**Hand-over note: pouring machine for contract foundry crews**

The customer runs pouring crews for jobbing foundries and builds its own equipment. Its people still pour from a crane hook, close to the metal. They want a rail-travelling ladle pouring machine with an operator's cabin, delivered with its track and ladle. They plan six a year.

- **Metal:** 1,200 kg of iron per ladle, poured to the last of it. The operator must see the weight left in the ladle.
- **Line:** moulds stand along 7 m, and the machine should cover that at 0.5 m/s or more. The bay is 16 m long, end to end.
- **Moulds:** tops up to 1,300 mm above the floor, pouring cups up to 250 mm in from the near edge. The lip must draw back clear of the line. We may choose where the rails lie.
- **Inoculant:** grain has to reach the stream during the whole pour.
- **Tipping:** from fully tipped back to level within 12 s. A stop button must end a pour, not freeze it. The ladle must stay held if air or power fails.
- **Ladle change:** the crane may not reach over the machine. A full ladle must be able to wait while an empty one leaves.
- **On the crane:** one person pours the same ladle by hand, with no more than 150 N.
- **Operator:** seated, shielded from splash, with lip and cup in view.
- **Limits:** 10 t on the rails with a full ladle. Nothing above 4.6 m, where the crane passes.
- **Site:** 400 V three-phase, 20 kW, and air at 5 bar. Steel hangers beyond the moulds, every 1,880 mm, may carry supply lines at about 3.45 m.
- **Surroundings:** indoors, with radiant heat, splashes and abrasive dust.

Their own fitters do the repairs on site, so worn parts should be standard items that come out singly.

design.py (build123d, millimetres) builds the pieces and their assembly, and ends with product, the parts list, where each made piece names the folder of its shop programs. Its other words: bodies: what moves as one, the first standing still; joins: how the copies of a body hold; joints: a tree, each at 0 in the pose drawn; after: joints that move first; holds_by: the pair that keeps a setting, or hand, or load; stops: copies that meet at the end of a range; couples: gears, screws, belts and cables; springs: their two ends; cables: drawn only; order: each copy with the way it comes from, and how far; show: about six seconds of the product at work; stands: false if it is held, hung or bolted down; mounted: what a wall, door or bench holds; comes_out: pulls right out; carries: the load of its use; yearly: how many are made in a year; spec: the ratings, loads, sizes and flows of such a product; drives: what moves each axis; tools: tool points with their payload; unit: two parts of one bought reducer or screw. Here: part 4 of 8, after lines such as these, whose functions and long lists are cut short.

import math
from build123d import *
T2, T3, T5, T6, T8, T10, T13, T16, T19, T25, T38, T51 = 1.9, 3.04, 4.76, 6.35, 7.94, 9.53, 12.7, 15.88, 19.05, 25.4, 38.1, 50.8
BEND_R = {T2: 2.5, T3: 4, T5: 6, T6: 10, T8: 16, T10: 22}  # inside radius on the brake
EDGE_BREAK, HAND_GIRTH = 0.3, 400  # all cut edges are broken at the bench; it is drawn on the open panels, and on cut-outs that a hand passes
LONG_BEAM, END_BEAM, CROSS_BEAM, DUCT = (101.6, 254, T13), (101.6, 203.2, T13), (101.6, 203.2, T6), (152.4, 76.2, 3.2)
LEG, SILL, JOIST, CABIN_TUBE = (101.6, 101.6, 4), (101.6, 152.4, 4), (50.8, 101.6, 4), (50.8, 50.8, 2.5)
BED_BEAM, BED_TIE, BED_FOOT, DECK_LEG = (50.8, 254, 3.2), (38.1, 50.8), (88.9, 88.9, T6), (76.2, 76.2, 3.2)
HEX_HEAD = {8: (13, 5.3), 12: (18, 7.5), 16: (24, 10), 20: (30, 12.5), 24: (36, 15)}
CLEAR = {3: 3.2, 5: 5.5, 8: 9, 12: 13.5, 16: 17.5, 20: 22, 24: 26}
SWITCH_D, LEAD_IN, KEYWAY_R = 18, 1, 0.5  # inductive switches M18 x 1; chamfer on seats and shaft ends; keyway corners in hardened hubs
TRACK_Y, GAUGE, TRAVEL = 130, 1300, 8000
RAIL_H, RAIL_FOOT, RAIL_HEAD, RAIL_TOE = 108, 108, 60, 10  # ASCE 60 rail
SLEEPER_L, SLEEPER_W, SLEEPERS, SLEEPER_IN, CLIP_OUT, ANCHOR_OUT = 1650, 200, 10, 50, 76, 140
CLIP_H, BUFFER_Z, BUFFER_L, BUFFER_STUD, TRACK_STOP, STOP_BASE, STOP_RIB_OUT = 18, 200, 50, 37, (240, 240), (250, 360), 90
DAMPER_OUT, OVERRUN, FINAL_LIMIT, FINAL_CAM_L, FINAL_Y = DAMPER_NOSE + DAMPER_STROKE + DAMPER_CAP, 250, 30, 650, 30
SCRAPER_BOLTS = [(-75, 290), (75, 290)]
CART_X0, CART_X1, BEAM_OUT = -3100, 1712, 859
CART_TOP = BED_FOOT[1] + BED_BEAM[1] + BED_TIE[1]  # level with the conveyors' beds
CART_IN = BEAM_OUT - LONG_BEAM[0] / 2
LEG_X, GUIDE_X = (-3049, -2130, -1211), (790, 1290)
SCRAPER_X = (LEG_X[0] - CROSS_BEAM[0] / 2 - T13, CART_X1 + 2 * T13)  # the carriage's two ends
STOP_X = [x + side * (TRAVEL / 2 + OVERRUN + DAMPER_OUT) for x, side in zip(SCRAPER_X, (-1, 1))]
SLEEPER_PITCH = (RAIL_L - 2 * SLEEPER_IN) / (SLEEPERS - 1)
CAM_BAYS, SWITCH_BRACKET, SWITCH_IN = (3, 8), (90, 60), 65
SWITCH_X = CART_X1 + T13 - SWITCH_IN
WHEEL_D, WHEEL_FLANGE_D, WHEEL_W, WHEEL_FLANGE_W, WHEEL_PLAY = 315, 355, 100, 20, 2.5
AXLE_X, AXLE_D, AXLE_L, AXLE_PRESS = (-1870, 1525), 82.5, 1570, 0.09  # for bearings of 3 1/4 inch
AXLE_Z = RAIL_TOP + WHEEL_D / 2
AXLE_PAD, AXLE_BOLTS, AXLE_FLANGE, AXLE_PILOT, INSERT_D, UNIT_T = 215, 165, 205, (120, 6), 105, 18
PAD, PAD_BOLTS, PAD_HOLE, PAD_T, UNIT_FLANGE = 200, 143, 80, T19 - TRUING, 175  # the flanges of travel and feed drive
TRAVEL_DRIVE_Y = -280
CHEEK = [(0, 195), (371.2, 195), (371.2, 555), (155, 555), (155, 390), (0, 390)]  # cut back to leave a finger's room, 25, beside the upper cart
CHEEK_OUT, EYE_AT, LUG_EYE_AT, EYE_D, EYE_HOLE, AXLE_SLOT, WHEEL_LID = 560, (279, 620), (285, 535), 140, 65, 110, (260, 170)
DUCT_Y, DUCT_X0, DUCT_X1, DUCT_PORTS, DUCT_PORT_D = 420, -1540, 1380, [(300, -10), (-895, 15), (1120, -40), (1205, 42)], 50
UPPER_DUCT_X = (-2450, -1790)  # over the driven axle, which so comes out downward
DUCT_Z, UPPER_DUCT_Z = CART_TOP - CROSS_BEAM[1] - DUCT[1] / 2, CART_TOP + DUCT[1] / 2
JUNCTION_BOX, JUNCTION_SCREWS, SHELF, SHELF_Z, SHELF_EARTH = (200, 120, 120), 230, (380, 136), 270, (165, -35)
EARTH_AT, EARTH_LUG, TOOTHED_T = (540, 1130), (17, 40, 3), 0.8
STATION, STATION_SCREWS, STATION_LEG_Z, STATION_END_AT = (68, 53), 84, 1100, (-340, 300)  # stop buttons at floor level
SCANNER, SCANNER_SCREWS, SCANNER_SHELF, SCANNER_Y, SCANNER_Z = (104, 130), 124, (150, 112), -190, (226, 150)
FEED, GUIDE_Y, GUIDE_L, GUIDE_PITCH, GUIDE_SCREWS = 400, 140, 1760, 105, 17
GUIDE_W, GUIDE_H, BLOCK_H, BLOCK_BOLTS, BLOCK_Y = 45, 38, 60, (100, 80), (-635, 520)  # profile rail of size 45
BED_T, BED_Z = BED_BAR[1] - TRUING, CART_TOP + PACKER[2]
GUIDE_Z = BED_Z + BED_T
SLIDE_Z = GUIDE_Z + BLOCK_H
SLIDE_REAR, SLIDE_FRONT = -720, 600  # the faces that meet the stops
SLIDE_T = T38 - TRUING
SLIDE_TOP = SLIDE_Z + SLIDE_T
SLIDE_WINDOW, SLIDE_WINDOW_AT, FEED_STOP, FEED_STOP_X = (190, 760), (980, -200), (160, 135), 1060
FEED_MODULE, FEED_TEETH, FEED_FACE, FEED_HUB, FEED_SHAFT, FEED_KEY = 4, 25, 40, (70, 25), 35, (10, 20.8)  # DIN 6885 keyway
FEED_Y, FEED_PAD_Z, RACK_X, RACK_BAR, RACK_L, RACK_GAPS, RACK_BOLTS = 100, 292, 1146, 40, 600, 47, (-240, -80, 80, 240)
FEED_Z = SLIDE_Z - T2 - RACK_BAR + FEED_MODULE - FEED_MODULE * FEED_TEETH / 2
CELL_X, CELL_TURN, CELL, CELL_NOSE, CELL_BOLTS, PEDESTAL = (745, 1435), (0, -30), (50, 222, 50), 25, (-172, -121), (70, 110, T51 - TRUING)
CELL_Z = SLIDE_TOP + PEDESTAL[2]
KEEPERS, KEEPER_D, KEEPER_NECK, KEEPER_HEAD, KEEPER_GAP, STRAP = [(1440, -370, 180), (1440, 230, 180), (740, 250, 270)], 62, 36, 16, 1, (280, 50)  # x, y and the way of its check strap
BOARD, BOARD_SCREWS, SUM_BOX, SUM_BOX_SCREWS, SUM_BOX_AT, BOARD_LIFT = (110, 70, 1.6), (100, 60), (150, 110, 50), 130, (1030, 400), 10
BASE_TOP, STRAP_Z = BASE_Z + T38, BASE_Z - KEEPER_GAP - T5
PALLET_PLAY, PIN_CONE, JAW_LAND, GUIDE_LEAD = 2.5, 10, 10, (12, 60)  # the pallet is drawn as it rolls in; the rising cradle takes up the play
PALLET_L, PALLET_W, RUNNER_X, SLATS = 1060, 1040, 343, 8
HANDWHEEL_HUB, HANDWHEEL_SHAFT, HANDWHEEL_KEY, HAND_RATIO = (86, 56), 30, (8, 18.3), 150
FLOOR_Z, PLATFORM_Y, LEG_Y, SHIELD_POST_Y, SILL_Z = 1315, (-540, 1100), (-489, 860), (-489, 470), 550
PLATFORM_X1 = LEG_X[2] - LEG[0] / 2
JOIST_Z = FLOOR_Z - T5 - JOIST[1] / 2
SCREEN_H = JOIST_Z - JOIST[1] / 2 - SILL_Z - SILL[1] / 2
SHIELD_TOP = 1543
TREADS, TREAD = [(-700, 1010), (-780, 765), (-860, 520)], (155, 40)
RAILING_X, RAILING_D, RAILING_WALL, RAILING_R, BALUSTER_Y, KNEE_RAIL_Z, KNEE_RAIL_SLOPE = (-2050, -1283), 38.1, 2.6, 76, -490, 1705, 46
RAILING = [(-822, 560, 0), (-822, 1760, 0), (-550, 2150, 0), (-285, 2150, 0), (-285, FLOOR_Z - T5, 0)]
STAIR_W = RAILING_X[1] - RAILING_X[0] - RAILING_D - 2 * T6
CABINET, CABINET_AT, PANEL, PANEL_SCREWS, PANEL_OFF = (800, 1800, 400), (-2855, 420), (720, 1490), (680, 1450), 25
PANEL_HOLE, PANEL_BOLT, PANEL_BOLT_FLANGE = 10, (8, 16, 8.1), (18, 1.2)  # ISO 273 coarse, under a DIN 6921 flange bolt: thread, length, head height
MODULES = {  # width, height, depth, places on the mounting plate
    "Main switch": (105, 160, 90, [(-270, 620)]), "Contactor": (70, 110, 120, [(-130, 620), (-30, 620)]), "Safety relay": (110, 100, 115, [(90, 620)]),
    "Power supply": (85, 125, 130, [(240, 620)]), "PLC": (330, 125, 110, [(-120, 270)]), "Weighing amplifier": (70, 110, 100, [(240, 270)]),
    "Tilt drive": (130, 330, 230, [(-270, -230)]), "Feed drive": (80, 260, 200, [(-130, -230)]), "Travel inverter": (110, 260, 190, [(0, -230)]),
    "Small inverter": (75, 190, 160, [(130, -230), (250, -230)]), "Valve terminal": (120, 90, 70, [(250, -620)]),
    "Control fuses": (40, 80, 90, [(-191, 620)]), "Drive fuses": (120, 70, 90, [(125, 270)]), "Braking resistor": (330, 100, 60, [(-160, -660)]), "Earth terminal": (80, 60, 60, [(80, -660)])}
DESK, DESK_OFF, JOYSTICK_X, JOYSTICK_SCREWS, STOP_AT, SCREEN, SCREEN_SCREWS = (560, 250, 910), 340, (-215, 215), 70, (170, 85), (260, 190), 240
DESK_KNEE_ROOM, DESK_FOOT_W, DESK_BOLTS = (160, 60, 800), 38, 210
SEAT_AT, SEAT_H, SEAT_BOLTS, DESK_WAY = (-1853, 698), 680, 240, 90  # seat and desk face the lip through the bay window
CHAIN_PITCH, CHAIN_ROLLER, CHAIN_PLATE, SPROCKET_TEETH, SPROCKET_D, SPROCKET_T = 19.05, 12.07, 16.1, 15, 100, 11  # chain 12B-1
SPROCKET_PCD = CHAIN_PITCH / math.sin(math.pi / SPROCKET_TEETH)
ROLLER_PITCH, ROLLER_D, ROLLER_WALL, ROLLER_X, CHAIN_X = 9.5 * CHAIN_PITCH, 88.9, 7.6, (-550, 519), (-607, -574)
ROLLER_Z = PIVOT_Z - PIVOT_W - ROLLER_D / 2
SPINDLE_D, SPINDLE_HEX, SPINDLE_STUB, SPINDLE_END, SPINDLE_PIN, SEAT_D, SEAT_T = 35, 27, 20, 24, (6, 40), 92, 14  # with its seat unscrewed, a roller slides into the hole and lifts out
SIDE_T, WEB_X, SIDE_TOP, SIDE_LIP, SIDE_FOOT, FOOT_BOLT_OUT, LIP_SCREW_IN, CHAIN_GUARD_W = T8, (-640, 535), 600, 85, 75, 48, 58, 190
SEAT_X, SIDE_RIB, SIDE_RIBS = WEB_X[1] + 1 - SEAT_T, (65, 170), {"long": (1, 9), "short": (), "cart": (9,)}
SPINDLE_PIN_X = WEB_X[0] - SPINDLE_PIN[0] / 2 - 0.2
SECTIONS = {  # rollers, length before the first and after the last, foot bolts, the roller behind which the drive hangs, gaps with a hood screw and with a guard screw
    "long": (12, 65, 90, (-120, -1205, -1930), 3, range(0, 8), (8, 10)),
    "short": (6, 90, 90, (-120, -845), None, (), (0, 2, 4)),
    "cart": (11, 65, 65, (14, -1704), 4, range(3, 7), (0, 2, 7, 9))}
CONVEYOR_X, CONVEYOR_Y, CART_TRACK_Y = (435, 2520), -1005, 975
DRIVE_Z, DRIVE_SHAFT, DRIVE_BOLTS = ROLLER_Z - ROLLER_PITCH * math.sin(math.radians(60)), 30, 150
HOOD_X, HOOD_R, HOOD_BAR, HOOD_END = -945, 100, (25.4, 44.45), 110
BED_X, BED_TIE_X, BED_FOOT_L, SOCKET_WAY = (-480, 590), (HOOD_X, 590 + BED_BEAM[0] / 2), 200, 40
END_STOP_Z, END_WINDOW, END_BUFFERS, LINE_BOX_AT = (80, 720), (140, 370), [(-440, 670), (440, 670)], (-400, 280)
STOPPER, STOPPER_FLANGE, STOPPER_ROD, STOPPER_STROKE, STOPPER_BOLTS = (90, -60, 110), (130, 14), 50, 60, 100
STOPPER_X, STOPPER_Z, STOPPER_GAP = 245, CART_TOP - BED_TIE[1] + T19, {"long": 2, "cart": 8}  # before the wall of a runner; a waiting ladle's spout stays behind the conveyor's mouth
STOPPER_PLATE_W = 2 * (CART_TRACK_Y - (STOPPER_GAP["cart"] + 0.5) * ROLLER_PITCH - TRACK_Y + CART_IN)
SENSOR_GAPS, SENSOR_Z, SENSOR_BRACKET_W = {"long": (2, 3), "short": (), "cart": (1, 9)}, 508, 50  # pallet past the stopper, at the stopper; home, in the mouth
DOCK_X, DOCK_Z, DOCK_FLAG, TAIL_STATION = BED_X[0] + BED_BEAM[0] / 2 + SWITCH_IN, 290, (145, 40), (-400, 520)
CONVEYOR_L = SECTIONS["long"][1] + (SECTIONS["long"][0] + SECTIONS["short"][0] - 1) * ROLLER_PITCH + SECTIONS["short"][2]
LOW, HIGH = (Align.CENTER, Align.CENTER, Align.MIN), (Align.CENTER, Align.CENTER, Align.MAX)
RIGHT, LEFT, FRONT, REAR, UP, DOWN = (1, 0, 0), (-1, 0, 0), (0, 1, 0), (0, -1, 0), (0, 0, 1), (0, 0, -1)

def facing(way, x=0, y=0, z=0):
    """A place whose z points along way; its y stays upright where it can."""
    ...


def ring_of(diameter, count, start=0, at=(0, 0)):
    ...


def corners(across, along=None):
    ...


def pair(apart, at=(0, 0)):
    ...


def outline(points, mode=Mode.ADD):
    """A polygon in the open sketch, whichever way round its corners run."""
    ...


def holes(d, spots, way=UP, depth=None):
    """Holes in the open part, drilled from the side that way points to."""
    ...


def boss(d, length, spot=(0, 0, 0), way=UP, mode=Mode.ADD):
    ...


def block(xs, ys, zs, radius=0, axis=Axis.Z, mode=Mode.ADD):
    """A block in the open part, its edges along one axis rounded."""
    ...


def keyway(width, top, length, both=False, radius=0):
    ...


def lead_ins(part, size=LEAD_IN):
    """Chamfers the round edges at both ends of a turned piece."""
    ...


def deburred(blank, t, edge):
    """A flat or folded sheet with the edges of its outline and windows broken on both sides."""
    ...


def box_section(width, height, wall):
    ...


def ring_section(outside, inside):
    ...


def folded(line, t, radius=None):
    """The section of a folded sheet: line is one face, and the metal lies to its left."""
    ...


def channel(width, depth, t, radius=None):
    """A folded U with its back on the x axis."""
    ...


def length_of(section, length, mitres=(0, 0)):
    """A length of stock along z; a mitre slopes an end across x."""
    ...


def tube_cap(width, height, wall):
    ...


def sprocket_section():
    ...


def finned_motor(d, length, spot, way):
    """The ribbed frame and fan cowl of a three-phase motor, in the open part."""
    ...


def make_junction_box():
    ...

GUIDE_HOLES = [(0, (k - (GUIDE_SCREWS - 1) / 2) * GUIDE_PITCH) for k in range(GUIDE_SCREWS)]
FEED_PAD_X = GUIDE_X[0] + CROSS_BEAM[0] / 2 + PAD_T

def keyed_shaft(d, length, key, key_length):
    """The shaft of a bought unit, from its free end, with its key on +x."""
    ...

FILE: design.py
def make_cabinet_door():
    (width, height, _), (across, up) = CABINET, MODULES["Main switch"][3][0]
    with BuildPart() as door:
        block((-width / 2, width / 2), (0, height), (0, 20))
        block((2 - width / 2, width / 2 - 2), (2, height - 2), (0, 18), mode=Mode.SUBTRACT)
        block((-2, 2), (0, height), (19, 20), mode=Mode.SUBTRACT)  # the two leaves are drawn shut and as one
        block((-340, -60), (700, 1250), (20, 140), 15)  # cooler
        block((20, 50), (820, 980), (20, 40), 8)  # handle
        boss(70, 30, (across, height / 2 + up, 20))  # the main switch's knob
    return door.part


def module_screws(name):
    return [(0, side * (MODULES[name][1] / 2 + 10)) for side in (-1, 1)]


def make_mounting_plate():
    with BuildPart() as plate:
        Box(*PANEL, T6, align=LOW)
        holes(PANEL_HOLE, corners(*PANEL_SCREWS))
        holes(5, [(x + a, y + b) for name, sizes in MODULES.items() for x, y in sizes[3] for a, b in module_screws(name)])
    return plate.part


def make_panel_bolt():
    (d, length, height), (flange_d, edge) = PANEL_BOLT, PANEL_BOLT_FLANGE
    flats = HEX_HEAD[d][0]
    with BuildPart() as bolt:
        with BuildSketch():
            RegularPolygon(flats / 2, 6, major_radius=False)
        extrude(amount=height)
        boss(flange_d, edge)
        with Locations((0, 0, edge)):
            Cone(flange_d / 2, d / 2, 2 * edge, align=LOW)
        Cylinder(d / 2, length, align=HIGH)
        chamfer(bolt.edges().sort_by(Axis.Z)[0], 0.6)
    return bolt.part


def control_module(name):
    width, height, depth, _ = MODULES[name]
    with BuildPart() as module:
        Box(width, height + 40, 3, align=LOW)
        Box(width, height, depth - 25, align=LOW)
        block((-width / 2, width / 2), (22 - height / 2, height / 2 - 22), (0, depth), 3)
        with Locations((0, 0, depth - 25)), GridLocations(20, height - 22, int(width / 20), 2):
            Box(12, 12, 10, mode=Mode.SUBTRACT)  # terminals
        with Locations((0, height / 2 - 45, depth)):
            Box(0.6 * width, 24, 2, mode=Mode.SUBTRACT)  # display
        holes(CLEAR[5], module_screws(name))
    return module.part


def make_desk(edge=EDGE_BREAK):
    width, depth, height = DESK
    with BuildPart() as desk:
        extrude(channel(depth, 70, T3), amount=width / 2, both=True)
        holes(22.3, [(-STOP_AT[1], 0, STOP_AT[0])], REAR, 5)
        holes(50, [(0, 0, x) for x in (*JOYSTICK_X, 0)], REAR, 5)
        holes(CLEAR[5], [(0, 0, x + a) for x in JOYSTICK_X for a, _ in pair(JOYSTICK_SCREWS)] + [(0, 0, a) for a, _ in pair(SCREEN_SCREWS)], REAR, 5)
    return deburred(desk.part, T3, edge)


def make_desk_side(edge=EDGE_BREAK):
    depth, low, high = DESK_KNEE_ROOM
    with BuildPart() as side:
        block((-DESK[1] / 2, DESK[1] / 2), (0, DESK[2]), (0, T3), 7)
        block((-DESK[1], depth - DESK[1] / 2), (low, high), (0, T3), 50, mode=Mode.SUBTRACT)
        fillet(side.edges().filter_by(Axis.Z).group_by(Axis.X)[0].filter_by_position(Axis.Y, low, high), 25)
    return deburred(side.part, T3, edge)


def make_desk_foot():
    with BuildPart() as foot:
        Box(DESK_FOOT_W, DESK[1], T6, align=LOW)
        holes(CLEAR[8], ring_of(DESK_BOLTS, 2, 90))
    return foot.part


def make_joystick():
    with BuildPart() as stick:
        block((-44, 44), (-36, 36), (0, 4), 8)
        Cone(29, 9, 50, align=LOW)  # boot
        boss(14, 110)
        with Locations((0, 0, 120)):
            Sphere(21)
        Cylinder(23, 60, align=HIGH)
        holes(CLEAR[5], pair(JOYSTICK_SCREWS))
    return stick.part


def make_touch_panel():
    width, depth = SCREEN
    with BuildPart() as panel:
        Box(width, depth, 4, align=LOW)
        with BuildSketch(Plane.YZ):
            outline([(-depth / 2, 0), (depth / 2, 0), (depth / 2, 130), (-depth / 2, 25)])
        extrude(amount=width / 2 - 22, both=True)
        holes(CLEAR[5], pair(SCREEN_SCREWS))
    return panel.part


EMERGENCY_STOP_D = 22  # threaded body in the hole
EMERGENCY_STOP_COLLAR = 29.5  # collar diameter
EMERGENCY_STOP_COLLAR_H = 11  # collar height
EMERGENCY_STOP_HEAD = 40  # mushroom head diameter
EMERGENCY_STOP_HEAD_H = 19  # head height
EMERGENCY_STOP_RISE = 39  # head's top above the panel, without a key
EMERGENCY_STOP_TRAVEL = 5  # travel to the latch
EMERGENCY_STOP_KEY_D = 0  # lock barrel in the head, 0 for twist release
EMERGENCY_STOP_PANEL = 2  # panel thickness that it is drawn for
EMERGENCY_STOP_MAX_PANEL = 5  # thickest panel
EMERGENCY_STOP_NUT = 29  # fixing ring diameter
EMERGENCY_STOP_NUT_H = 6  # fixing ring height
EMERGENCY_STOP_DEEP = 47  # depth behind the panel's front, without solder tabs
EMERGENCY_STOP_BLOCK_W = 10  # width of one contact block
EMERGENCY_STOP_BLOCK_L = 38  # length of the contact blocks
EMERGENCY_STOP_BLOCKS = 2  # contact blocks side by side
EMERGENCY_STOP_SCREW = 5.5  # head of a terminal screw, turned from behind (0: solder tabs)
EMERGENCY_STOP_TERM_W = 0  # solder tab's width (0: screw terminals)
EMERGENCY_STOP_TERM_T = 0  # solder tab's thickness
EMERGENCY_STOP_TERM_L = 0  # solder tab's length


def make_emergency_stop_body():
    with BuildPart() as body:
        Cylinder(EMERGENCY_STOP_COLLAR / 2, EMERGENCY_STOP_COLLAR_H, align=(Align.CENTER, Align.CENTER, Align.MIN))
        fillet(body.edges().group_by(Axis.Z)[-1], 1.2)
        Cylinder(EMERGENCY_STOP_D / 2, EMERGENCY_STOP_MAX_PANEL + EMERGENCY_STOP_NUT_H + 2, rotation=(180, 0, 0), align=(Align.CENTER, Align.CENTER, Align.MIN))
        with Locations((0, 0, EMERGENCY_STOP_COLLAR_H)):
            Cylinder(0.41 * EMERGENCY_STOP_D + 0.15, 2 * EMERGENCY_STOP_TRAVEL + 2, mode=Mode.SUBTRACT)  # the head's stem slides here
    return body.part


def make_emergency_stop_head():
    with BuildPart() as head:
        with Locations((0, 0, EMERGENCY_STOP_RISE - EMERGENCY_STOP_HEAD_H / 2)):
            Cylinder(EMERGENCY_STOP_HEAD / 2, EMERGENCY_STOP_HEAD_H)
        fillet(head.edges().group_by(Axis.Z)[-1], 0.5 * EMERGENCY_STOP_HEAD_H)
        fillet(head.edges().group_by(Axis.Z)[0], 1.5)
        with Locations((0, 0, EMERGENCY_STOP_COLLAR_H - 0.8)):
            Cylinder(0.41 * EMERGENCY_STOP_D, EMERGENCY_STOP_RISE - EMERGENCY_STOP_COLLAR_H - 2, align=(Align.CENTER, Align.CENTER, Align.MIN))
        if EMERGENCY_STOP_KEY_D:
            with Locations((0, 0, EMERGENCY_STOP_RISE - 1)):
                Cylinder(EMERGENCY_STOP_KEY_D / 2, 5, align=(Align.CENTER, Align.CENTER, Align.MIN))
            with Locations((0, 0, EMERGENCY_STOP_RISE + 4)):
                Box(2, 0.55 * EMERGENCY_STOP_KEY_D, 6, mode=Mode.SUBTRACT)  # keyway
        else:
            with BuildSketch(Plane.XY.offset(EMERGENCY_STOP_RISE)):  # arrows that show the way to turn
                for a in (0, 120, 240):
                    SlotArc(CenterArc((0, 0), 0.19 * EMERGENCY_STOP_HEAD, a, 60), 0.035 * EMERGENCY_STOP_HEAD)
                    with Locations(Location((0.19 * EMERGENCY_STOP_HEAD * math.cos(math.radians(a)), 0.19 * EMERGENCY_STOP_HEAD * math.sin(math.radians(a)), 0), (0, 0, a + 30))):
                        RegularPolygon(0.07 * EMERGENCY_STOP_HEAD, 3)
            extrude(amount=-0.7, mode=Mode.SUBTRACT)
    return head.part


def make_emergency_stop_nut():
    with BuildPart() as nut:
        with Locations((0, 0, -EMERGENCY_STOP_PANEL - EMERGENCY_STOP_NUT_H / 2)):
            Cylinder(EMERGENCY_STOP_NUT / 2, EMERGENCY_STOP_NUT_H)
            with PolarLocations(EMERGENCY_STOP_NUT / 2, 12):
                Cylinder(0.05 * EMERGENCY_STOP_NUT, EMERGENCY_STOP_NUT_H, mode=Mode.SUBTRACT)
            Cylinder(EMERGENCY_STOP_D / 2, EMERGENCY_STOP_NUT_H, mode=Mode.SUBTRACT)
    return nut.part


def make_emergency_stop_contacts():
    top = -EMERGENCY_STOP_MAX_PANEL - EMERGENCY_STOP_NUT_H - 2
    with BuildPart() as contacts:
        with Locations((0, 0, top - 3)):
            Box(EMERGENCY_STOP_COLLAR, EMERGENCY_STOP_COLLAR, 6)  # coupling on the body's end
        fillet(contacts.edges().filter_by(Axis.Z), 2)
        with Locations((0, 0, (top - 6 - EMERGENCY_STOP_DEEP) / 2)):
            with GridLocations(EMERGENCY_STOP_BLOCK_W, 0, EMERGENCY_STOP_BLOCKS, 1):
                Box(EMERGENCY_STOP_BLOCK_W - 0.3, EMERGENCY_STOP_BLOCK_L, EMERGENCY_STOP_DEEP + top - 6)
        if EMERGENCY_STOP_SCREW:
            with GridLocations(EMERGENCY_STOP_BLOCK_W, EMERGENCY_STOP_BLOCK_L, EMERGENCY_STOP_BLOCKS, 2):
                with Locations((0, 0, 8 - EMERGENCY_STOP_DEEP)):
                    Box(4.5, 12, 4.5, mode=Mode.SUBTRACT)  # the wire goes in at the block's end
            with GridLocations(EMERGENCY_STOP_BLOCK_W, EMERGENCY_STOP_BLOCK_L - 10, EMERGENCY_STOP_BLOCKS, 2):
                with Locations((0, 0, -EMERGENCY_STOP_DEEP)):
                    Cylinder(EMERGENCY_STOP_SCREW / 2 + 0.5, 6, mode=Mode.SUBTRACT)
                with Locations((0, 0, 2.2 - EMERGENCY_STOP_DEEP)):
                    Cylinder(EMERGENCY_STOP_SCREW / 2, 2.4)  # terminal screw, sunk
                with Locations((0, 0, 1 - EMERGENCY_STOP_DEEP)):
                    Box(EMERGENCY_STOP_SCREW, 1, 1.6, mode=Mode.SUBTRACT)
        else:
            with Locations((0, 0, -EMERGENCY_STOP_DEEP - EMERGENCY_STOP_TERM_L / 2)):
                with GridLocations(EMERGENCY_STOP_BLOCK_W, EMERGENCY_STOP_BLOCK_L - 1.6 * EMERGENCY_STOP_TERM_W, EMERGENCY_STOP_BLOCKS, 2):
                    Box(EMERGENCY_STOP_TERM_W, EMERGENCY_STOP_TERM_T, EMERGENCY_STOP_TERM_L)
    return contacts.part


def make_seat():
    with BuildPart() as seat:
        block((-150, 150), (-150, 150), (0, 6), 25)
        boss(70, SEAT_H - 80)
        with Locations((0, 0, SEAT_H - 440)):  # foot ring
            Torus(200, 11)
            Box(400, 20, 10)
            Box(20, 400, 10)
        block((-220, 220), (-210, 210), (SEAT_H - 80, SEAT_H), 100)
        fillet(seat.edges().group_by(Axis.Z)[-1], 30)
        block((-190, 190), (-250, -170), (SEAT_H - 60, SEAT_H + 460), 35)
        holes(CLEAR[12], [(x, y, 6) for x, y in corners(SEAT_BOLTS)], depth=6)
    return seat.part


# ======================================================================== roller tracks
def section_ends(kind):
    rollers, head, tail = SECTIONS[kind][:3]
    return -head, (rollers - 1) * ROLLER_PITCH + tail


def section_mouths(kind):
    """The end at which the pallet crosses between conveyor and carriage, and the way in."""
    start, end = section_ends(kind)
    return {"long": [(start, 1)], "cart": [(end, -1)]}.get(kind, [])


def gaps(numbers):
    return [(k + 0.5) * ROLLER_PITCH for k in numbers]


def idler_side(kind):
    """The web's outer face lies on x = 0; z runs away from the moulds."""
    rollers, _, _, feet = SECTIONS[kind][:4]
    start, end = section_ends(kind)
    height = SIDE_TOP - CART_TOP
    with BuildPart() as side:
        extrude(Pos(0, 0, start) * folded([(SIDE_FOOT, SIDE_T), (0, SIDE_T), (0, height), (-SIDE_LIP, height)], SIDE_T), amount=end - start)
        holes(SEAT_D, [(0, ROLLER_Z - CART_TOP, k * ROLLER_PITCH) for k in range(rollers)], RIGHT, 10)
        holes(CLEAR[12], [(FOOT_BOLT_OUT, 0, -y) for y in feet], FRONT, 10)
        holes(CLEAR[8], [(-LIP_SCREW_IN, height, z) for z in gaps(range(rollers - 1))], FRONT, 10)
        for mouth, way in section_mouths(kind):
            with BuildSketch(Plane.XZ.offset(-height)), Locations((-SIDE_LIP, mouth)):
                outline([(0, 0), (GUIDE_LEAD[0], 0), (0, way * GUIDE_LEAD[1])])
            extrude(amount=SIDE_T, both=True, mode=Mode.SUBTRACT)
    return side.part


def chain_side(kind):
    rollers, _, _, feet, drive, hood, guard = SECTIONS[kind]
    start, end = section_ends(kind)
    height = SIDE_TOP - CART_TOP
    with BuildPart() as side:
        extrude(Pos(0, 0, start) * folded([(SIDE_LIP, height), (0, height), (0, SIDE_T), (-SIDE_FOOT, SIDE_T)], SIDE_T), amount=end - start)
        with BuildSketch(Plane.ZY), Locations(*[(k * ROLLER_PITCH, ROLLER_Z - CART_TOP) for k in range(rollers)]):
            RegularPolygon(SPINDLE_HEX / 2 + 0.15, 6, major_radius=False)
        extrude(amount=-SIDE_T, mode=Mode.SUBTRACT)
        holes(CLEAR[12], [(-FOOT_BOLT_OUT, 0, -y) for y in feet], FRONT, 10)
        holes(8, [(LIP_SCREW_IN, height, z) for z in gaps([*hood, *guard])], FRONT, 10)
        if drive:
            holes(CLEAR[12], [(-FOOT_BOLT_OUT, 0, z) for z, _ in pair(DRIVE_BOLTS, (gaps([drive])[0], 0))], FRONT, 10)
    return side.part


def chain_guard(kind):
    hood, screws = SECTIONS[kind][5:]
    start, end = section_ends(kind)
    with BuildPart() as guard:
        block((0, CHAIN_GUARD_W), (-end, -start), (0, T3), 3)
        holes(CLEAR[8], [(LIP_SCREW_IN, -z) for z in gaps([*hood, *screws])])
        for mouth, way in section_mouths(kind):
            with BuildSketch(), Locations((CHAIN_GUARD_W, -mouth)):
                outline([(0, 0), (-GUIDE_LEAD[0], 0), (0, -way * GUIDE_LEAD[1])])
            extrude(amount=T3, mode=Mode.SUBTRACT)
    return guard.part


def hood_bar(kind):
    screws = gaps(SECTIONS[kind][5])
    with BuildPart() as bar:
        block((-HOOD_BAR[0] / 2, HOOD_BAR[0] / 2), (-HOOD_BAR[1] / 2, HOOD_BAR[1] / 2), (screws[0] - HOOD_END, screws[-1] + HOOD_END))
        holes(CLEAR[8], [(0, 0, z) for z in screws], FRONT)
    return bar.part


def drive_hood(kind):
    screws = gaps(SECTIONS[kind][5])
    out, drop = HOOD_X - WEB_X[0] - LIP_SCREW_IN, SIDE_TOP + 2 * T3 + HOOD_BAR[1] - CART_TOP
    with BuildPart() as hood:
        extrude(Pos(0, 0, screws[0] - HOOD_END) * folded([(HOOD_BAR[0] / 2 + 2, 0), (out, 0), (out, -drop)], T3, HOOD_R), amount=screws[-1] - screws[0] + 2 * HOOD_END)
        holes(CLEAR[8], [(0, 0, z) for z in screws], FRONT, 10)
    return hood.part


def make_long_idler_side(edge=EDGE_BREAK):
    return deburred(idler_side("long"), SIDE_T, edge)


def make_short_idler_side(edge=EDGE_BREAK):
    return deburred(idler_side("short"), SIDE_T, edge)


def make_cart_idler_side(edge=EDGE_BREAK):
    return deburred(idler_side("cart"), SIDE_T, edge)


def make_long_chain_side(edge=EDGE_BREAK):
    return deburred(chain_side("long"), SIDE_T, edge)


def make_short_chain_side(edge=EDGE_BREAK):
    return deburred(chain_side("short"), SIDE_T, edge)


def make_cart_chain_side(edge=EDGE_BREAK):
    return deburred(chain_side("cart"), SIDE_T, edge)


def make_long_guard(edge=EDGE_BREAK):
    return deburred(chain_guard("long"), T3, edge)


def make_short_guard(edge=EDGE_BREAK):
    return deburred(chain_guard("short"), T3, edge)


def make_cart_guard(edge=EDGE_BREAK):
    return deburred(chain_guard("cart"), T3, edge)


def make_long_hood_bar():
    return hood_bar("long")


def make_cart_hood_bar():
    return hood_bar("cart")


def make_long_hood(edge=EDGE_BREAK):
    return deburred(drive_hood("long"), T3, edge)


def make_cart_hood(edge=EDGE_BREAK):
    return deburred(drive_hood("cart"), T3, edge)


def make_roller():
    start, end = ROLLER_X
    with BuildPart() as roller:
        boss(ROLLER_D, end - start, (0, 0, start))
        boss(68, start - WEB_X[0] - SIDE_T - 4, (0, 0, start), DOWN)
        for x in CHAIN_X:
            extrude(Pos(0, 0, x) * sprocket_section(), amount=SPROCKET_T / 2, both=True)
        Hole(SPINDLE_D / 2 + 0.05)
        boss(ROLLER_D - 2 * ROLLER_WALL, end - start - 60, (0, 0, start + 30), mode=Mode.SUBTRACT)
    return roller.part


def make_roller_spindle():
    start = WEB_X[0] + SIDE_T
    with BuildPart() as spindle:
        boss(SPINDLE_D, SEAT_X - start, (0, 0, start))
        boss(SPINDLE_END, SEAT_T, (0, 0, SEAT_X))
        with BuildSketch(Plane.XY.offset(start)):
            RegularPolygon(SPINDLE_HEX / 2, 6, major_radius=False)
        extrude(amount=-SPINDLE_STUB)
        holes(SPINDLE_PIN[0], [(0, 0, SPINDLE_PIN_X)], FRONT)
    return spindle.part


def make_spindle_pin():
    d, length = SPINDLE_PIN
    with BuildPart() as pin:
        extrude(ring_section(d, d - 2.4), amount=length)
        keyway(1, d, length)  # slit
    return pin.part


def make_spindle_seat():
    with BuildPart() as seat:
        Cylinder(SEAT_D / 2 - 0.15, SEAT_T, align=LOW)
        lead_ins(seat)
        Hole(SPINDLE_END / 2)
        holes(8, pair(60))  # for a pin spanner
    return seat.part


def make_side_rib():
    (foot, height), snipe = SIDE_RIB, BEND_R[SIDE_T] + 2
    with BuildPart() as rib:
        with BuildSketch():
            outline([(snipe, 0), (foot, 0), (foot, 12), (15, height), (0, height), (0, snipe)])
        extrude(amount=T8 / 2, both=True)
    return rib.part


def make_sensor_bracket():
    with BuildPart() as bracket:
        block((-22, WEB_X[1] - SIDE_T - RUNNER_X), (-SENSOR_BRACKET_W / 2, SENSOR_BRACKET_W / 2), (0, T6))
        holes(SWITCH_D, [(0, 0)])
    return bracket.part


def make_docking_flag():
    with BuildPart() as flag:
        block((-DOCK_FLAG[0], 0), (-DOCK_FLAG[1] / 2, DOCK_FLAG[1] / 2), (-T13 / 2, T13 / 2))
    return flag.part


def make_stopper_plate():
    with BuildPart() as plate:
        block([x + side * BED_BEAM[0] / 2 - STOPPER_X for x, side in zip(BED_X, (-1, 1))], (-STOPPER_PLATE_W / 2, STOPPER_PLATE_W / 2), (-T19, 0))
        Hole(STOPPER[0] / 2 + 0.5)
        holes(12, corners(STOPPER_BOLTS))
    return plate.part

def make_stopper():
    (d, low, high), (width, thickness) = STOPPER, STOPPER_FLANGE
    with BuildPart() as body:
        boss(d, high - low, (0, 0, low))
        lead_ins(body)
        block((-width / 2, width / 2), (-width / 2, width / 2), (0, thickness), 12)
        holes(CLEAR[12], corners(STOPPER_BOLTS))
        boss(STOPPER_ROD + 0.1, high, mode=Mode.SUBTRACT)
        boss(70.1, STOPPER_STROKE + 20, (0, 0, low + 20), mode=Mode.SUBTRACT)
    return body.part


def make_stopper_rod():
    """Held down by air, 10 under the rollers' tops; its own spring raises it."""
    low = STOPPER[1] + 20
    with BuildPart() as rod:
        boss(STOPPER_ROD, ROLLER_Z + ROLLER_D / 2 - 10 - STOPPER_Z - low, (0, 0, low))
        boss(70, 20, (0, 0, low))  # piston
        lead_ins(rod, 2)
    return rod.part


def make_conveyor_starter():
    with BuildPart() as box:
        add(make_junction_box())
        boss(50, 12, (0, 0, JUNCTION_BOX[2]))  # isolator
        block((-5, 5), (-22, 22), (JUNCTION_BOX[2], JUNCTION_BOX[2] + 30), 4)
    return box.part


def make_roller_chain():
    """One loop of 34 pitches, drawn as the band that its plates sweep"""
    with BuildPart() as chain:
        with BuildSketch(), Locations((ROLLER_PITCH / 2, 0)):
            SlotCenterToCenter(ROLLER_PITCH, SPROCKET_PCD + CHAIN_PLATE)
            SlotCenterToCenter(ROLLER_PITCH, SPROCKET_PCD - CHAIN_PLATE, mode=Mode.SUBTRACT)
        extrude(amount=9.7, both=True)
        with BuildSketch(), Locations((ROLLER_PITCH / 2, 0)):
            SlotCenterToCenter(ROLLER_PITCH, SPROCKET_D + 0.2)
        extrude(amount=SPROCKET_T / 2 + 0.3, both=True, mode=Mode.SUBTRACT)
    return chain.part


def make_roller_gearmotor():
    """About its shaft, from the chain side's web."""
    pad = CART_TOP - DRIVE_Z
    with BuildPart() as case:
        block((-215, -5), (-105, 105), (-85, pad), 12, Axis.X)
        block((-215, -90), (-105, 85), (0, 245), 35, Axis.X)
        finned_motor(150, 340, (-155, -105, 165), REAR)
        block((-280, -210), (-270, -160), (115, 215), 10, Axis.X)  # terminal box
        holes(12, [(-FOOT_BOLT_OUT, y, pad) for y, _ in pair(DRIVE_BOLTS)], depth=24)
        holes(DRIVE_SHAFT + 0.1, [(-5, 0, 0)], RIGHT, 150)
    return case.part


def make_roller_output():
    return keyed_shaft(DRIVE_SHAFT, CHAIN_X[1] + 12 - WEB_X[0] + 154.9, HANDWHEEL_KEY, 70)


def make_drive_sprocket():
    length = CHAIN_X[1] + 12 - WEB_X[0]
    with BuildPart() as sprocket:
        Cylinder(34, length, align=LOW)
        for x in CHAIN_X:
            extrude(Pos(0, 0, CHAIN_X[1] + 12 - x) * sprocket_section(), amount=SPROCKET_T / 2, both=True)
        Hole(DRIVE_SHAFT / 2)
        keyway(*HANDWHEEL_KEY, length)
        holes(8, [(34, 0, length - 12)], RIGHT, 30)
    return sprocket.part


def make_bed_beam():
    return length_of(box_section(*BED_BEAM), CONVEYOR_L)


def make_bed_cap():
    return tube_cap(*BED_BEAM)


def make_bed_fascia(edge=EDGE_BREAK):
    with BuildPart() as fascia:
        block((0, CONVEYOR_L), (-BED_TIE[1] - 20, 0), (0, T3))
    return deburred(fascia.part, T3, edge)


def make_bed_tie():
    with BuildPart() as tie:
        Box(*BED_TIE, BED_TIE_X[1] - BED_TIE_X[0], align=LOW)
        holes(12, [(0, BED_TIE[1] / 2, x - BED_TIE_X[0]) for x in (WEB_X[0] - FOOT_BOLT_OUT, WEB_X[1] + FOOT_BOLT_OUT)], FRONT, 25)
    return tie.part


def make_bed_foot():
    with BuildPart() as foot:
        extrude(box_section(*BED_FOOT), amount=BED_FOOT_L / 2, both=True)
        holes(CLEAR[16], [(0, 0, BED_FOOT_L / 2 - 35)], FRONT)  # floor anchor
        holes(SOCKET_WAY, [(0, BED_FOOT[1] / 2, BED_FOOT_L / 2 - 35)], FRONT, 10)
    return foot.part


def make_end_stop(edge=EDGE_BREAK):
    with BuildPart() as stop:
        block((BED_X[0] - 60, BED_X[1] + 40), END_STOP_Z, (0, T19), 20)
        block((BED_X[0] + 220, BED_X[1] - 220), END_WINDOW, (0, T19), 40, mode=Mode.SUBTRACT)
        holes(8, pair(JUNCTION_SCREWS, LINE_BOX_AT))
        holes(CLEAR[12], END_BUFFERS)
    return deburred(stop.part, T19, edge)


# ======================================================================== where each copy stands, what holds it, and when it goes in
PLACES, BODIES, JOINS = {}, {"floor": []}, []


def put(piece, body, *places):
    """Books copies of a piece on a body, and gives their names."""
    first = len(PLACES.setdefault(piece, [])) + 1
    PLACES[piece] += places
    names = [f"{piece}-{first + k}" for k in range(len(places))]
    BODIES.setdefault(body, []).extend(names)
    return names


def on(frame, spots, lift=0):
    return [frame * Pos(x, y, lift) for x, y in spots]


def under(frame, spots, depth):
    return [place * FLIP for place in on(frame, spots, -depth)]


def earth_screw(body, place):
    return [put(name, body, place * Pos(0, 0, z))[0] for name, z in (("Earth lug", 0), ("Toothed washer", EARTH_LUG[2]), ("Bolt M8x16", EARTH_LUG[2] + TOOTHED_T))]


def join(how, these, those):
    """Joins two lists in step; the shorter is shared out evenly."""
    count = max(len(these), len(those))
    JOINS.extend([these[k * len(these) // count], those[k * len(those) // count], how] for k in range(count))


def weld(these, *others):
    for those in others:
        join("weld", these, those)


def axis_of(copy):
    piece, _, number = copy.rpartition("-")
    return tuple(round(v, 6) + 0 for v in PLACES[piece][int(number) - 1].z_axis.direction)


def step(names, way=None, travel=300):
    return {"put": list(names), **({"from": list(way), "travel": travel} if way else {})}


def along(names, *moves):
    return {"put": list(names), "path": [[round(v, 3) for v in move] for move in moves]}


def screw_in(names, travel=60):
    return [step([n for n in names if axis_of(n) == way], way, travel) for way in dict.fromkeys(map(axis_of, names))]


def screw_round(names, travel, *moves):
    """Screws that reach their axis round a corner."""
    return [along(each["put"], Vector(each["from"]) * travel, *moves) for each in screw_in(names)]


def aside(name, steps, way=None, travel=300):
    return [{"group": name, "steps": steps}, step(["@" + name], way, travel)]


def stop_station(body, place):
    """Books a stop button on a plate; gives the plate, which is welded on, and the steps that fit the button."""
    face = place * Pos(0, 0, T8)
    button = put("Stop station", body, face) + put("Stop station head", body, face * Pos(0, 0, STATION[1]))
    return put("Station plate", body, place), [*screw_in(button), *screw_in(put("Cap screw M5x10", body, *on(face, ring_of(STATION_SCREWS, 2, 90), 3)), 100)]


SIDES, FLIP = (-1, 1), Rot(180, 0, 0)

# ---- track
SLEEPER_X = [STOP_X[0] + SLEEPER_IN + k * SLEEPER_PITCH for k in range(SLEEPERS)]
RAIL_Y = [TRACK_Y + side * GAUGE / 2 for side in SIDES]
CLIPS = [Pos(x, y + side * CLIP_OUT, T19) * Rot(0, 0, 90 - 90 * side) for x in SLEEPER_X for y in RAIL_Y for side in SIDES]
sleepers = put("Sleeper", "floor", *[Pos(x, TRACK_Y, 0) for x in SLEEPER_X])
rails = put("Rail", "floor", *[facing(RIGHT, sum(STOP_X) / 2, y, T19) for y in RAIL_Y])
clips = put("Rail clip", "floor", *CLIPS)
clip_bolts = put("Bolt M16x35", "floor", *[place * Pos(0, 0, CLIP_H) for place in CLIPS])
track_stops = put("Track stop", "floor", *[facing(way, x, y, T19) for x, way in zip(STOP_X, (LEFT, RIGHT)) for y in RAIL_Y])
stop_bases = put("Stop base", "floor", *[Pos(x + side * (SLEEPER_W + STOP_BASE[0]) / 2, y, 0) for x, side in zip((SLEEPER_X[0], SLEEPER_X[-1]), SIDES) for y in RAIL_Y])
stop_ribs = put("Stop rib", "floor", *[place * Pos(side * STOP_RIB_OUT + T13 / 2, 0, T25) * Rot(0, -90, 0) for place in PLACES["Track stop"] for side in SIDES])
DAMPERS = [facing(way, x, y, BUFFER_Z) for x, way in zip(STOP_X, (RIGHT, LEFT)) for y in RAIL_Y]
dampers, damper_rods = put("Track damper", "floor", *DAMPERS), put("Track damper rod", "floor", *DAMPERS)
damper_nuts = put("Track damper nut", "floor", *[place * Pos(0, 0, -T25) * FLIP for place in DAMPERS])
cams = put("Slow down cam", "floor", *[facing(RIGHT, SLEEPER_X[k], TRACK_Y, T19 + JOIST[1] / 2) for k in CAM_BAYS])
final_cams = put("Final cam", "floor", *[facing(way, SWITCH_X + way[0] * (TRAVEL / 2 + FINAL_LIMIT), FINAL_Y, T19 + JOIST[1] / 2) for way in (LEFT, RIGHT)])
weld([sleepers[0], sleepers[-1]], track_stops, stop_bases)
weld(stop_ribs, track_stops, stop_bases)
weld(cams, [sleepers[k + a] for k in CAM_BAYS for a in (0, 1)])
weld(final_cams, [sleepers[CAM_BAYS[0]], sleepers[-1]])
LAY_TRACK = [step(sleepers), step(track_stops + stop_bases + cams + final_cams, UP), step(stop_ribs, UP), step(rails, UP), step(clips, UP), *screw_in(clip_bolts),
             *screw_in(dampers + damper_rods, 200), *screw_in(damper_nuts, 300)]

# ---- carriage frame with platform and stair
CROSS_Z, LID_TOP = CART_TOP - CROSS_BEAM[1] / 2, CHEEK[2][1]
AXLE_PADS = [facing(way, x, TRACK_Y - way[1] * CART_IN, AXLE_Z) for x in AXLE_X for way in (FRONT, REAR)]
DRIVE_PADS = [facing(RIGHT, LEG_X[1] + CROSS_BEAM[0] / 2, TRAVEL_DRIVE_Y, AXLE_Z), facing(RIGHT, FEED_PAD_X - PAD_T, FEED_Y, FEED_PAD_Z)]
FEED_STOPS = [facing(REAR, FEED_STOP_X, SLIDE_REAR, CART_TOP), facing(FRONT, FEED_STOP_X, SLIDE_FRONT + FEED, CART_TOP)]
long_beams = put("Long beam", "carriage", *[facing(RIGHT, CART_X0, TRACK_Y + side * BEAM_OUT, CART_TOP - LONG_BEAM[1] / 2) for side in SIDES])
cross_beams = put("End beam", "carriage", facing(REAR, LEG_X[0], TRACK_Y + CART_IN, CROSS_Z))
cross_beams += put("Cross beam", "carriage", *[facing(REAR, x, TRACK_Y + CART_IN, CROSS_Z) for x in LEG_X[1:] + GUIDE_X])
end_plate = put("End plate", "carriage", facing(RIGHT, CART_X1, TRACK_Y))
cheeks = [put(name, "carriage", facing(REAR, x + CROSS_BEAM[0] / 2, TRACK_Y + side * (CHEEK_OUT + T19 / 2) + T19 / 2))[0] for name, x in (("Lifting lug", LEG_X[2]), ("Lifting cheek", GUIDE_X[1])) for side in SIDES]
wheel_lids = put("Wheel lid", "carriage", *[Pos(CART_X1 - WHEEL_LID[0] / 2, TRACK_Y + side * (CHEEK_OUT + T19 + WHEEL_LID[1] / 2), LID_TOP - T8) for side in SIDES])
pads = put("Bearing pad", "carriage", *AXLE_PADS) + put("Drive pad", "carriage", *DRIVE_PADS)
duct = put("Cable duct", "carriage", facing(RIGHT, DUCT_X0, DUCT_Y, DUCT_Z))
upper_duct = put("Upper duct", "carriage", facing(RIGHT, UPPER_DUCT_X[0], DUCT_Y, UPPER_DUCT_Z))
packers = [put("Bed packer", "carriage", *on(Pos(x, GUIDE_Y, CART_TOP), GUIDE_HOLES[::2])) for x in GUIDE_X]
guide_beds = put("Guide bed", "carriage", *[Pos(x, GUIDE_Y, BED_Z) for x in GUIDE_X])
guide_shoulder = put("Guide shoulder", "carriage", Pos(GUIDE_X[1] + GUIDE_W / 2, GUIDE_Y, GUIDE_Z))
feed_stops = put("Feed stop", "carriage", *FEED_STOPS)
switch_bracket = put("Switch bracket", "carriage", *[Pos(CART_X1 + T13, y, CART_TOP - LONG_BEAM[1] - T6) for y in (TRACK_Y, FINAL_Y)])
travel_switches = [put(name, "carriage", Pos(SWITCH_X, y, CART_TOP - LONG_BEAM[1]))[0] for name, y in (("Limit switch", TRACK_Y), ("Safety switch", FINAL_Y))]
CART_BOX = Pos(CART_X1 - SHELF[1] / 2, DUCT_Y, SHELF_Z) * Rot(0, 0, 90)
SCANNERS = [Pos(x + side * (SCANNER_SHELF[1] / 2 - T13), SCANNER_Y, z) * Rot(0, 0, 90) for x, z, side in zip(SCRAPER_X, SCANNER_Z, SIDES)]
box_shelf = put("Box shelf", "carriage", CART_BOX)
scanner_shelves = put("Scanner shelf", "carriage", *SCANNERS)
leg_plate, FIT_LEG_STOP = stop_station("carriage", facing(LEFT, LEG_X[0] - LEG[0] / 2, LEG_Y[0], STATION_LEG_Z))
end_stop_plate, FIT_END_STOP = stop_station("carriage", facing(RIGHT, CART_X1 + T13, *STATION_END_AT))
dock_flag = put("Docking flag", "carriage", facing(RIGHT, DOCK_X, TRACK_Y - BEAM_OUT - LONG_BEAM[0] / 2, DOCK_Z))
cart_stopper_plate = put("Stopper plate", "carriage", Pos(STOPPER_X, CART_TRACK_Y - gaps([STOPPER_GAP["cart"]])[0], STOPPER_Z))
weld(cross_beams, long_beams[:1], long_beams[1:])
weld(end_plate, long_beams, cheeks[2:], wheel_lids, switch_bracket, box_shelf, end_stop_plate)
weld(scanner_shelves, cross_beams[:1] + end_plate)
weld(long_beams[:1], dock_flag, cart_stopper_plate)
weld(cheeks, [cross_beams[2], cross_beams[4]])
weld(wheel_lids, cheeks[2:])
weld(pads, long_beams * 2 + [cross_beams[1], cross_beams[3]])
weld(duct, cross_beams[2:])
weld(upper_duct, cross_beams[1:2])
for row, bed, beam in zip(packers, guide_beds, cross_beams[3:]):
    weld(row, [bed], [long_beams[0], *[beam] * (len(row) - 2), long_beams[1]])
weld(guide_beds[1:], guide_shoulder)
weld(feed_stops, long_beams)

SCREEN_PLACE = facing(FRONT, (LEG_X[0] + LEG_X[1]) / 2, PLATFORM_Y[0] + 12, SILL_Z + (SILL[1] + SCREEN_H) / 2)
STRINGER_X = RAILING_X[0] + RAILING_D / 2
legs = put("Platform leg", "carriage", *[Pos(x, y, CART_TOP) for x in LEG_X[:2] for y in LEG_Y])
shield_posts = put("Shield post", "carriage", *[Pos(LEG_X[2], y, CART_TOP) for y in SHIELD_POST_Y])
sills = put("Platform sill", "carriage", *[facing(RIGHT, x + LEG[0] / 2, LEG_Y[0], SILL_Z) for x in LEG_X[:2]])
joists = put("Platform joist", "carriage", *[facing(FRONT, x, PLATFORM_Y[0] + JOIST[0], JOIST_Z) for x in (*LEG_X[:2], PLATFORM_X1 - JOIST[0] / 2)])
platform_beams = put("Platform beam", "carriage", *[facing(RIGHT, CART_X0, y - side * JOIST[0] / 2, JOIST_Z) for y, side in zip(PLATFORM_Y, SIDES)])
deck = put("Platform deck", "carriage", Pos(0, 0, FLOOR_Z - T5))
screen_frame = put("Screen frame", "carriage", SCREEN_PLACE)
screen_mesh = put("Screen mesh", "carriage", SCREEN_PLACE * Pos(0, 0, T5))
shield = put("Splash shield", "carriage", facing(RIGHT, LEG_X[2] + LEG[0] / 2))
stringers = put("Stringer", "carriage", facing(RIGHT, STRINGER_X), facing(RIGHT, STRINGER_X + T6 + STAIR_W))
treads = put("Tread", "carriage", *[facing(RIGHT, STRINGER_X + T6, y + TREAD[0] / 2, z) * Rot(0, 0, 180) for y, z in TREADS])
handrails = put("Handrail", "carriage", *[facing(RIGHT, x) for x in RAILING_X])
balusters = put("Baluster", "carriage", *[Pos(x, BALUSTER_Y, FLOOR_Z - T5) for x in RAILING_X])
knee_rails = put("Knee rail", "carriage", *[facing(FRONT, x, BALUSTER_Y + RAILING_D / 2, KNEE_RAIL_Z) for x in RAILING_X])
stair_rails = put("Stair rail", "carriage", *[Pos(x, BALUSTER_Y - RAILING_D / 2, KNEE_RAIL_Z) * Rot(90 + KNEE_RAIL_SLOPE, 0, 0) * Rot(0, 0, -90) for x in RAILING_X])
frame_gussets = put("Gusset", "carriage", facing(FRONT, PLATFORM_X1, LEG_Y[0] - 30, SILL_Z + SILL[1] / 2), facing(FRONT, PLATFORM_X1, LEG_Y[0] - 30 + T13, JOIST_Z - JOIST[1] / 2) * FLIP)
weld(frame_gussets, shield_posts[:1], [sills[1], platform_beams[0]])
weld(legs[:1], leg_plate)
weld(legs, cross_beams[:2], joists[:2])
weld(shield_posts, cross_beams[2:3], joists[2:], shield)
weld(sills, [legs[0], legs[2]], [legs[2], shield_posts[0]])
weld(joists, platform_beams[:1], platform_beams[1:])
weld(deck, platform_beams, joists, handrails, balusters)
weld(screen_frame, [legs[0], legs[2]], screen_mesh)
weld(stringers, long_beams[:1], platform_beams[:1], handrails)
weld(treads, stringers[:1], stringers[1:])
weld(handrails, balusters, knee_rails, stair_rails)
weld(balusters, knee_rails, stair_rails)
frame_caps = put("Beam cap", "carriage", *[place * FLIP for place in PLACES["Long beam"]])
frame_caps += put("Joist cap", "carriage", *[place * FLIP for place in PLACES["Platform beam"]], PLACES["Platform beam"][1] * Pos(0, 0, PLATFORM_X1 - CART_X0))
frame_caps += put("Post cap", "carriage", *[Pos(LEG_X[2], y, SHIELD_TOP) for y in SHIELD_POST_Y]) + put("Railing cap", "carriage", *[Pos(x, *RAILING[0][:2]) * FLIP for x in RAILING_X])
duct_grommets = put("Grommet", "carriage", *[Pos(x, DUCT_Y + lane, DUCT_Z + DUCT[1] / 2) for x, lane in DUCT_PORTS])
weld(frame_caps, long_beams + platform_beams + platform_beams[1:] + shield_posts + handrails)
WELD_FRAME = [step(long_beams), step(cross_beams, UP), step(pads, UP), step(cheeks, UP, 500), step(end_plate, RIGHT), step(wheel_lids, UP), step(switch_bracket, DOWN),
              step(duct, DOWN), step(upper_duct + box_shelf + scanner_shelves + dock_flag + cart_stopper_plate, UP),
              step(feed_stops, UP), step(legs + shield_posts, UP), step(sills, REAR), step(joists, UP, 400), step(platform_beams, UP, 400),
              step(screen_frame + frame_gussets, REAR), *screw_in(leg_plate + end_stop_plate), step(screen_mesh, FRONT), step(deck, UP), step(shield, RIGHT, 60), step(stringers, REAR), step(treads, REAR),
              step(balusters, UP), step(handrails, UP, 1000), step(knee_rails + stair_rails, LEFT, 100), *screw_in(frame_caps),
              step(packers[0] + packers[1], UP), step(guide_beds, UP), step(guide_shoulder, UP)]

# ---- wheelsets and travel drive
AXLES = ("driven axle", "idle axle")
WHEEL_IN = (GAUGE - RAIL_HEAD) / 2 - WHEEL_PLAY - WHEEL_FLANGE_W
SCRAPERS = [facing(way, x - side * T13 / 2 - way[0] * T13 / 2, y) for x, side in zip(SCRAPER_X, SIDES) for y, way in zip(RAIL_Y, (LEFT, RIGHT))]
travel_drive = put("Travel gearmotor", "carriage", Pos(AXLE_X[0], TRAVEL_DRIVE_Y, AXLE_Z)) + put("Travel output", AXLES[0], facing(FRONT, AXLE_X[0], TRAVEL_DRIVE_Y, AXLE_Z))
FIT_WHEELS = []
for k, (body, x) in enumerate(zip(AXLES, AXLE_X)):
    axle = put("Axle", body, facing(FRONT, x, TRACK_Y, AXLE_Z))
    wheels = put("Wheel", body, *[facing(way, x, TRACK_Y + way[1] * WHEEL_IN, AXLE_Z) for way in (REAR, FRONT)])
    housings = put("Axle bearing housing", "carriage", *[pad * Pos(0, 0, T19) for pad in AXLE_PADS[2 * k:2 * k + 2]])
    inserts = put("Axle bearing insert", body, *[pad * Pos(0, 0, T19 + 8) for pad in AXLE_PADS[2 * k:2 * k + 2]])
    join("press", wheels, axle)  # shrunk on
    join("clamp", inserts, axle)  # by their locking collars
    FIT_WHEELS += aside(body, [step(axle), *[step(travel_drive, REAR, 600)] * (k == 0), step(wheels[:1], REAR), step(wheels[1:], FRONT),
                               step([housings[0], inserts[0]], REAR, 120), step([housings[1], inserts[1]], FRONT, 120)], DOWN, 900)
join("clamp", travel_drive[1:], ["Axle-1"])  # by its shrink disc
unit_bolts = put("Bolt M16x35", "carriage", *[place for pad in AXLE_PADS for place in on(pad, corners(AXLE_BOLTS), T19 + UNIT_T)], *on(DRIVE_PADS[0], corners(PAD_BOLTS), PAD_T + UNIT_T))
scrapers = put("Rail scraper", "carriage", *SCRAPERS)
scraper_bolts = put("Bolt M12x25", "carriage", *[place for x, way in zip(SCRAPER_X, (LEFT, RIGHT)) for y in RAIL_Y for place in on(facing(way, x, y), SCRAPER_BOLTS)])
cart_box = put("Junction box", "carriage", CART_BOX)
CART_EARTH = CART_BOX * Pos(*SHELF_EARTH) * Rot(0, 0, 180)
cart_earth = earth_screw("carriage", CART_EARTH)
duct_bushes = put("Duct bush", "carriage", *[facing(way, x, DUCT_Y, z) for ends, z in (((DUCT_X0, DUCT_X1), DUCT_Z), (UPPER_DUCT_X, UPPER_DUCT_Z)) for x, way in zip(ends, (LEFT, RIGHT))])
join("press", duct_bushes, duct + upper_duct)
cart_box_screws = put("Cap screw M8x16", "carriage", *on(CART_BOX, pair(JUNCTION_SCREWS), 3))
scanners = put("Safety scanner", "carriage", *SCANNERS)
scanner_screws = put("Cap screw M5x10", "carriage", *[screw for place in SCANNERS for screw in on(place, pair(SCANNER_SCREWS), 3)])
SET_CARRIAGE = [*aside("carriage", [*WELD_FRAME, *[step([part], UP) for part in cart_earth], step(cart_box + scanners, UP), *screw_in(cart_box_screws + scanner_screws, 300),
                                   *screw_in(travel_switches, 400), *FIT_LEG_STOP, *FIT_END_STOP, *screw_round(duct_bushes, 30, (0, 0, -500)), along(duct_grommets, (0, 0, 260), (0, 2000, 0)), *FIT_WHEELS,
                                   *[move for k, pad in enumerate(AXLE_PADS + DRIVE_PADS[:1]) for j, side in enumerate(SIDES)
                                     for move in screw_round(unit_bolts[4 * k + 2 * j:][:2], 40, pad.x_axis.direction * 45 * side, (0, 0, -500))]], UP, 600),
                along(scrapers[::2], (0, -25, 0), (0, 0, 500)), along(scrapers[1::2], (0, 25, 0), (0, 0, 500)), *screw_in(scraper_bolts)]

# ---- cross feed
FEED_PINION = facing(LEFT, RACK_X + FEED_FACE / 2, FEED_Y, FEED_Z) * Rot(0, 0, 90)
feed_drive = put("Feed gearmotor", "carriage", Pos(FEED_PAD_X, FEED_Y, FEED_PAD_Z)) + put("Feed output", "feed pinion", FEED_PINION)
feed_pinion = put("Feed pinion", "feed pinion", FEED_PINION)
feed_grub = put("Set screw", "feed pinion", FEED_PINION * facing(RIGHT, FEED_KEY[1] + 9.6, 0, FEED_FACE + FEED_HUB[1] / 2))
feed_bolts = put("Bolt M16x35", "carriage", *on(DRIVE_PADS[1], corners(PAD_BOLTS), PAD_T + UNIT_T))
feed_switches = put("Limit switch", "carriage", *[place * Pos(0, SLIDE_Z + SLIDE_T / 2 - CART_TOP, T19) for place in FEED_STOPS])
guide_rails = put("Guide rail", "carriage", *[Pos(x, GUIDE_Y, GUIDE_Z) for x in GUIDE_X])
guide_screws = put("Cap screw M12x40", "carriage", *[place for x in GUIDE_X for place in on(Pos(x, GUIDE_Y, GUIDE_Z), GUIDE_HOLES, GUIDE_H - 17)])
guide_blocks = put("Guide block", "column", *[Pos(x, y, GUIDE_Z) for y in BLOCK_Y for x in GUIDE_X])
FIT_FEED = [{"group": "feed drive", "steps": [step(feed_drive), step(feed_pinion, RIGHT, 100), *screw_in(feed_grub)]}, along(["@feed drive"], (6, 0, 0), (0, 0, 400)), *screw_in(feed_bolts, 40),
            step(guide_rails, UP), *screw_in(guide_screws), step(guide_blocks[:2], REAR), step(guide_blocks[2:], FRONT, 700), *screw_in(feed_switches)]

CELLS = [Pos(x, y, CELL_Z) * Rot(0, 0, turn) for x, turn in zip(CELL_X, CELL_TURN) for y in BLOCK_Y]
STRAPS = [Pos(x, y, STRAP_Z) * Rot(0, 0, way) for x, y, way in KEEPERS]
SUM_PLACE = Pos(*SUM_BOX_AT, SLIDE_TOP)
upper_cart = put("Upper cart", "column", Pos(0, 0, SLIDE_Z))
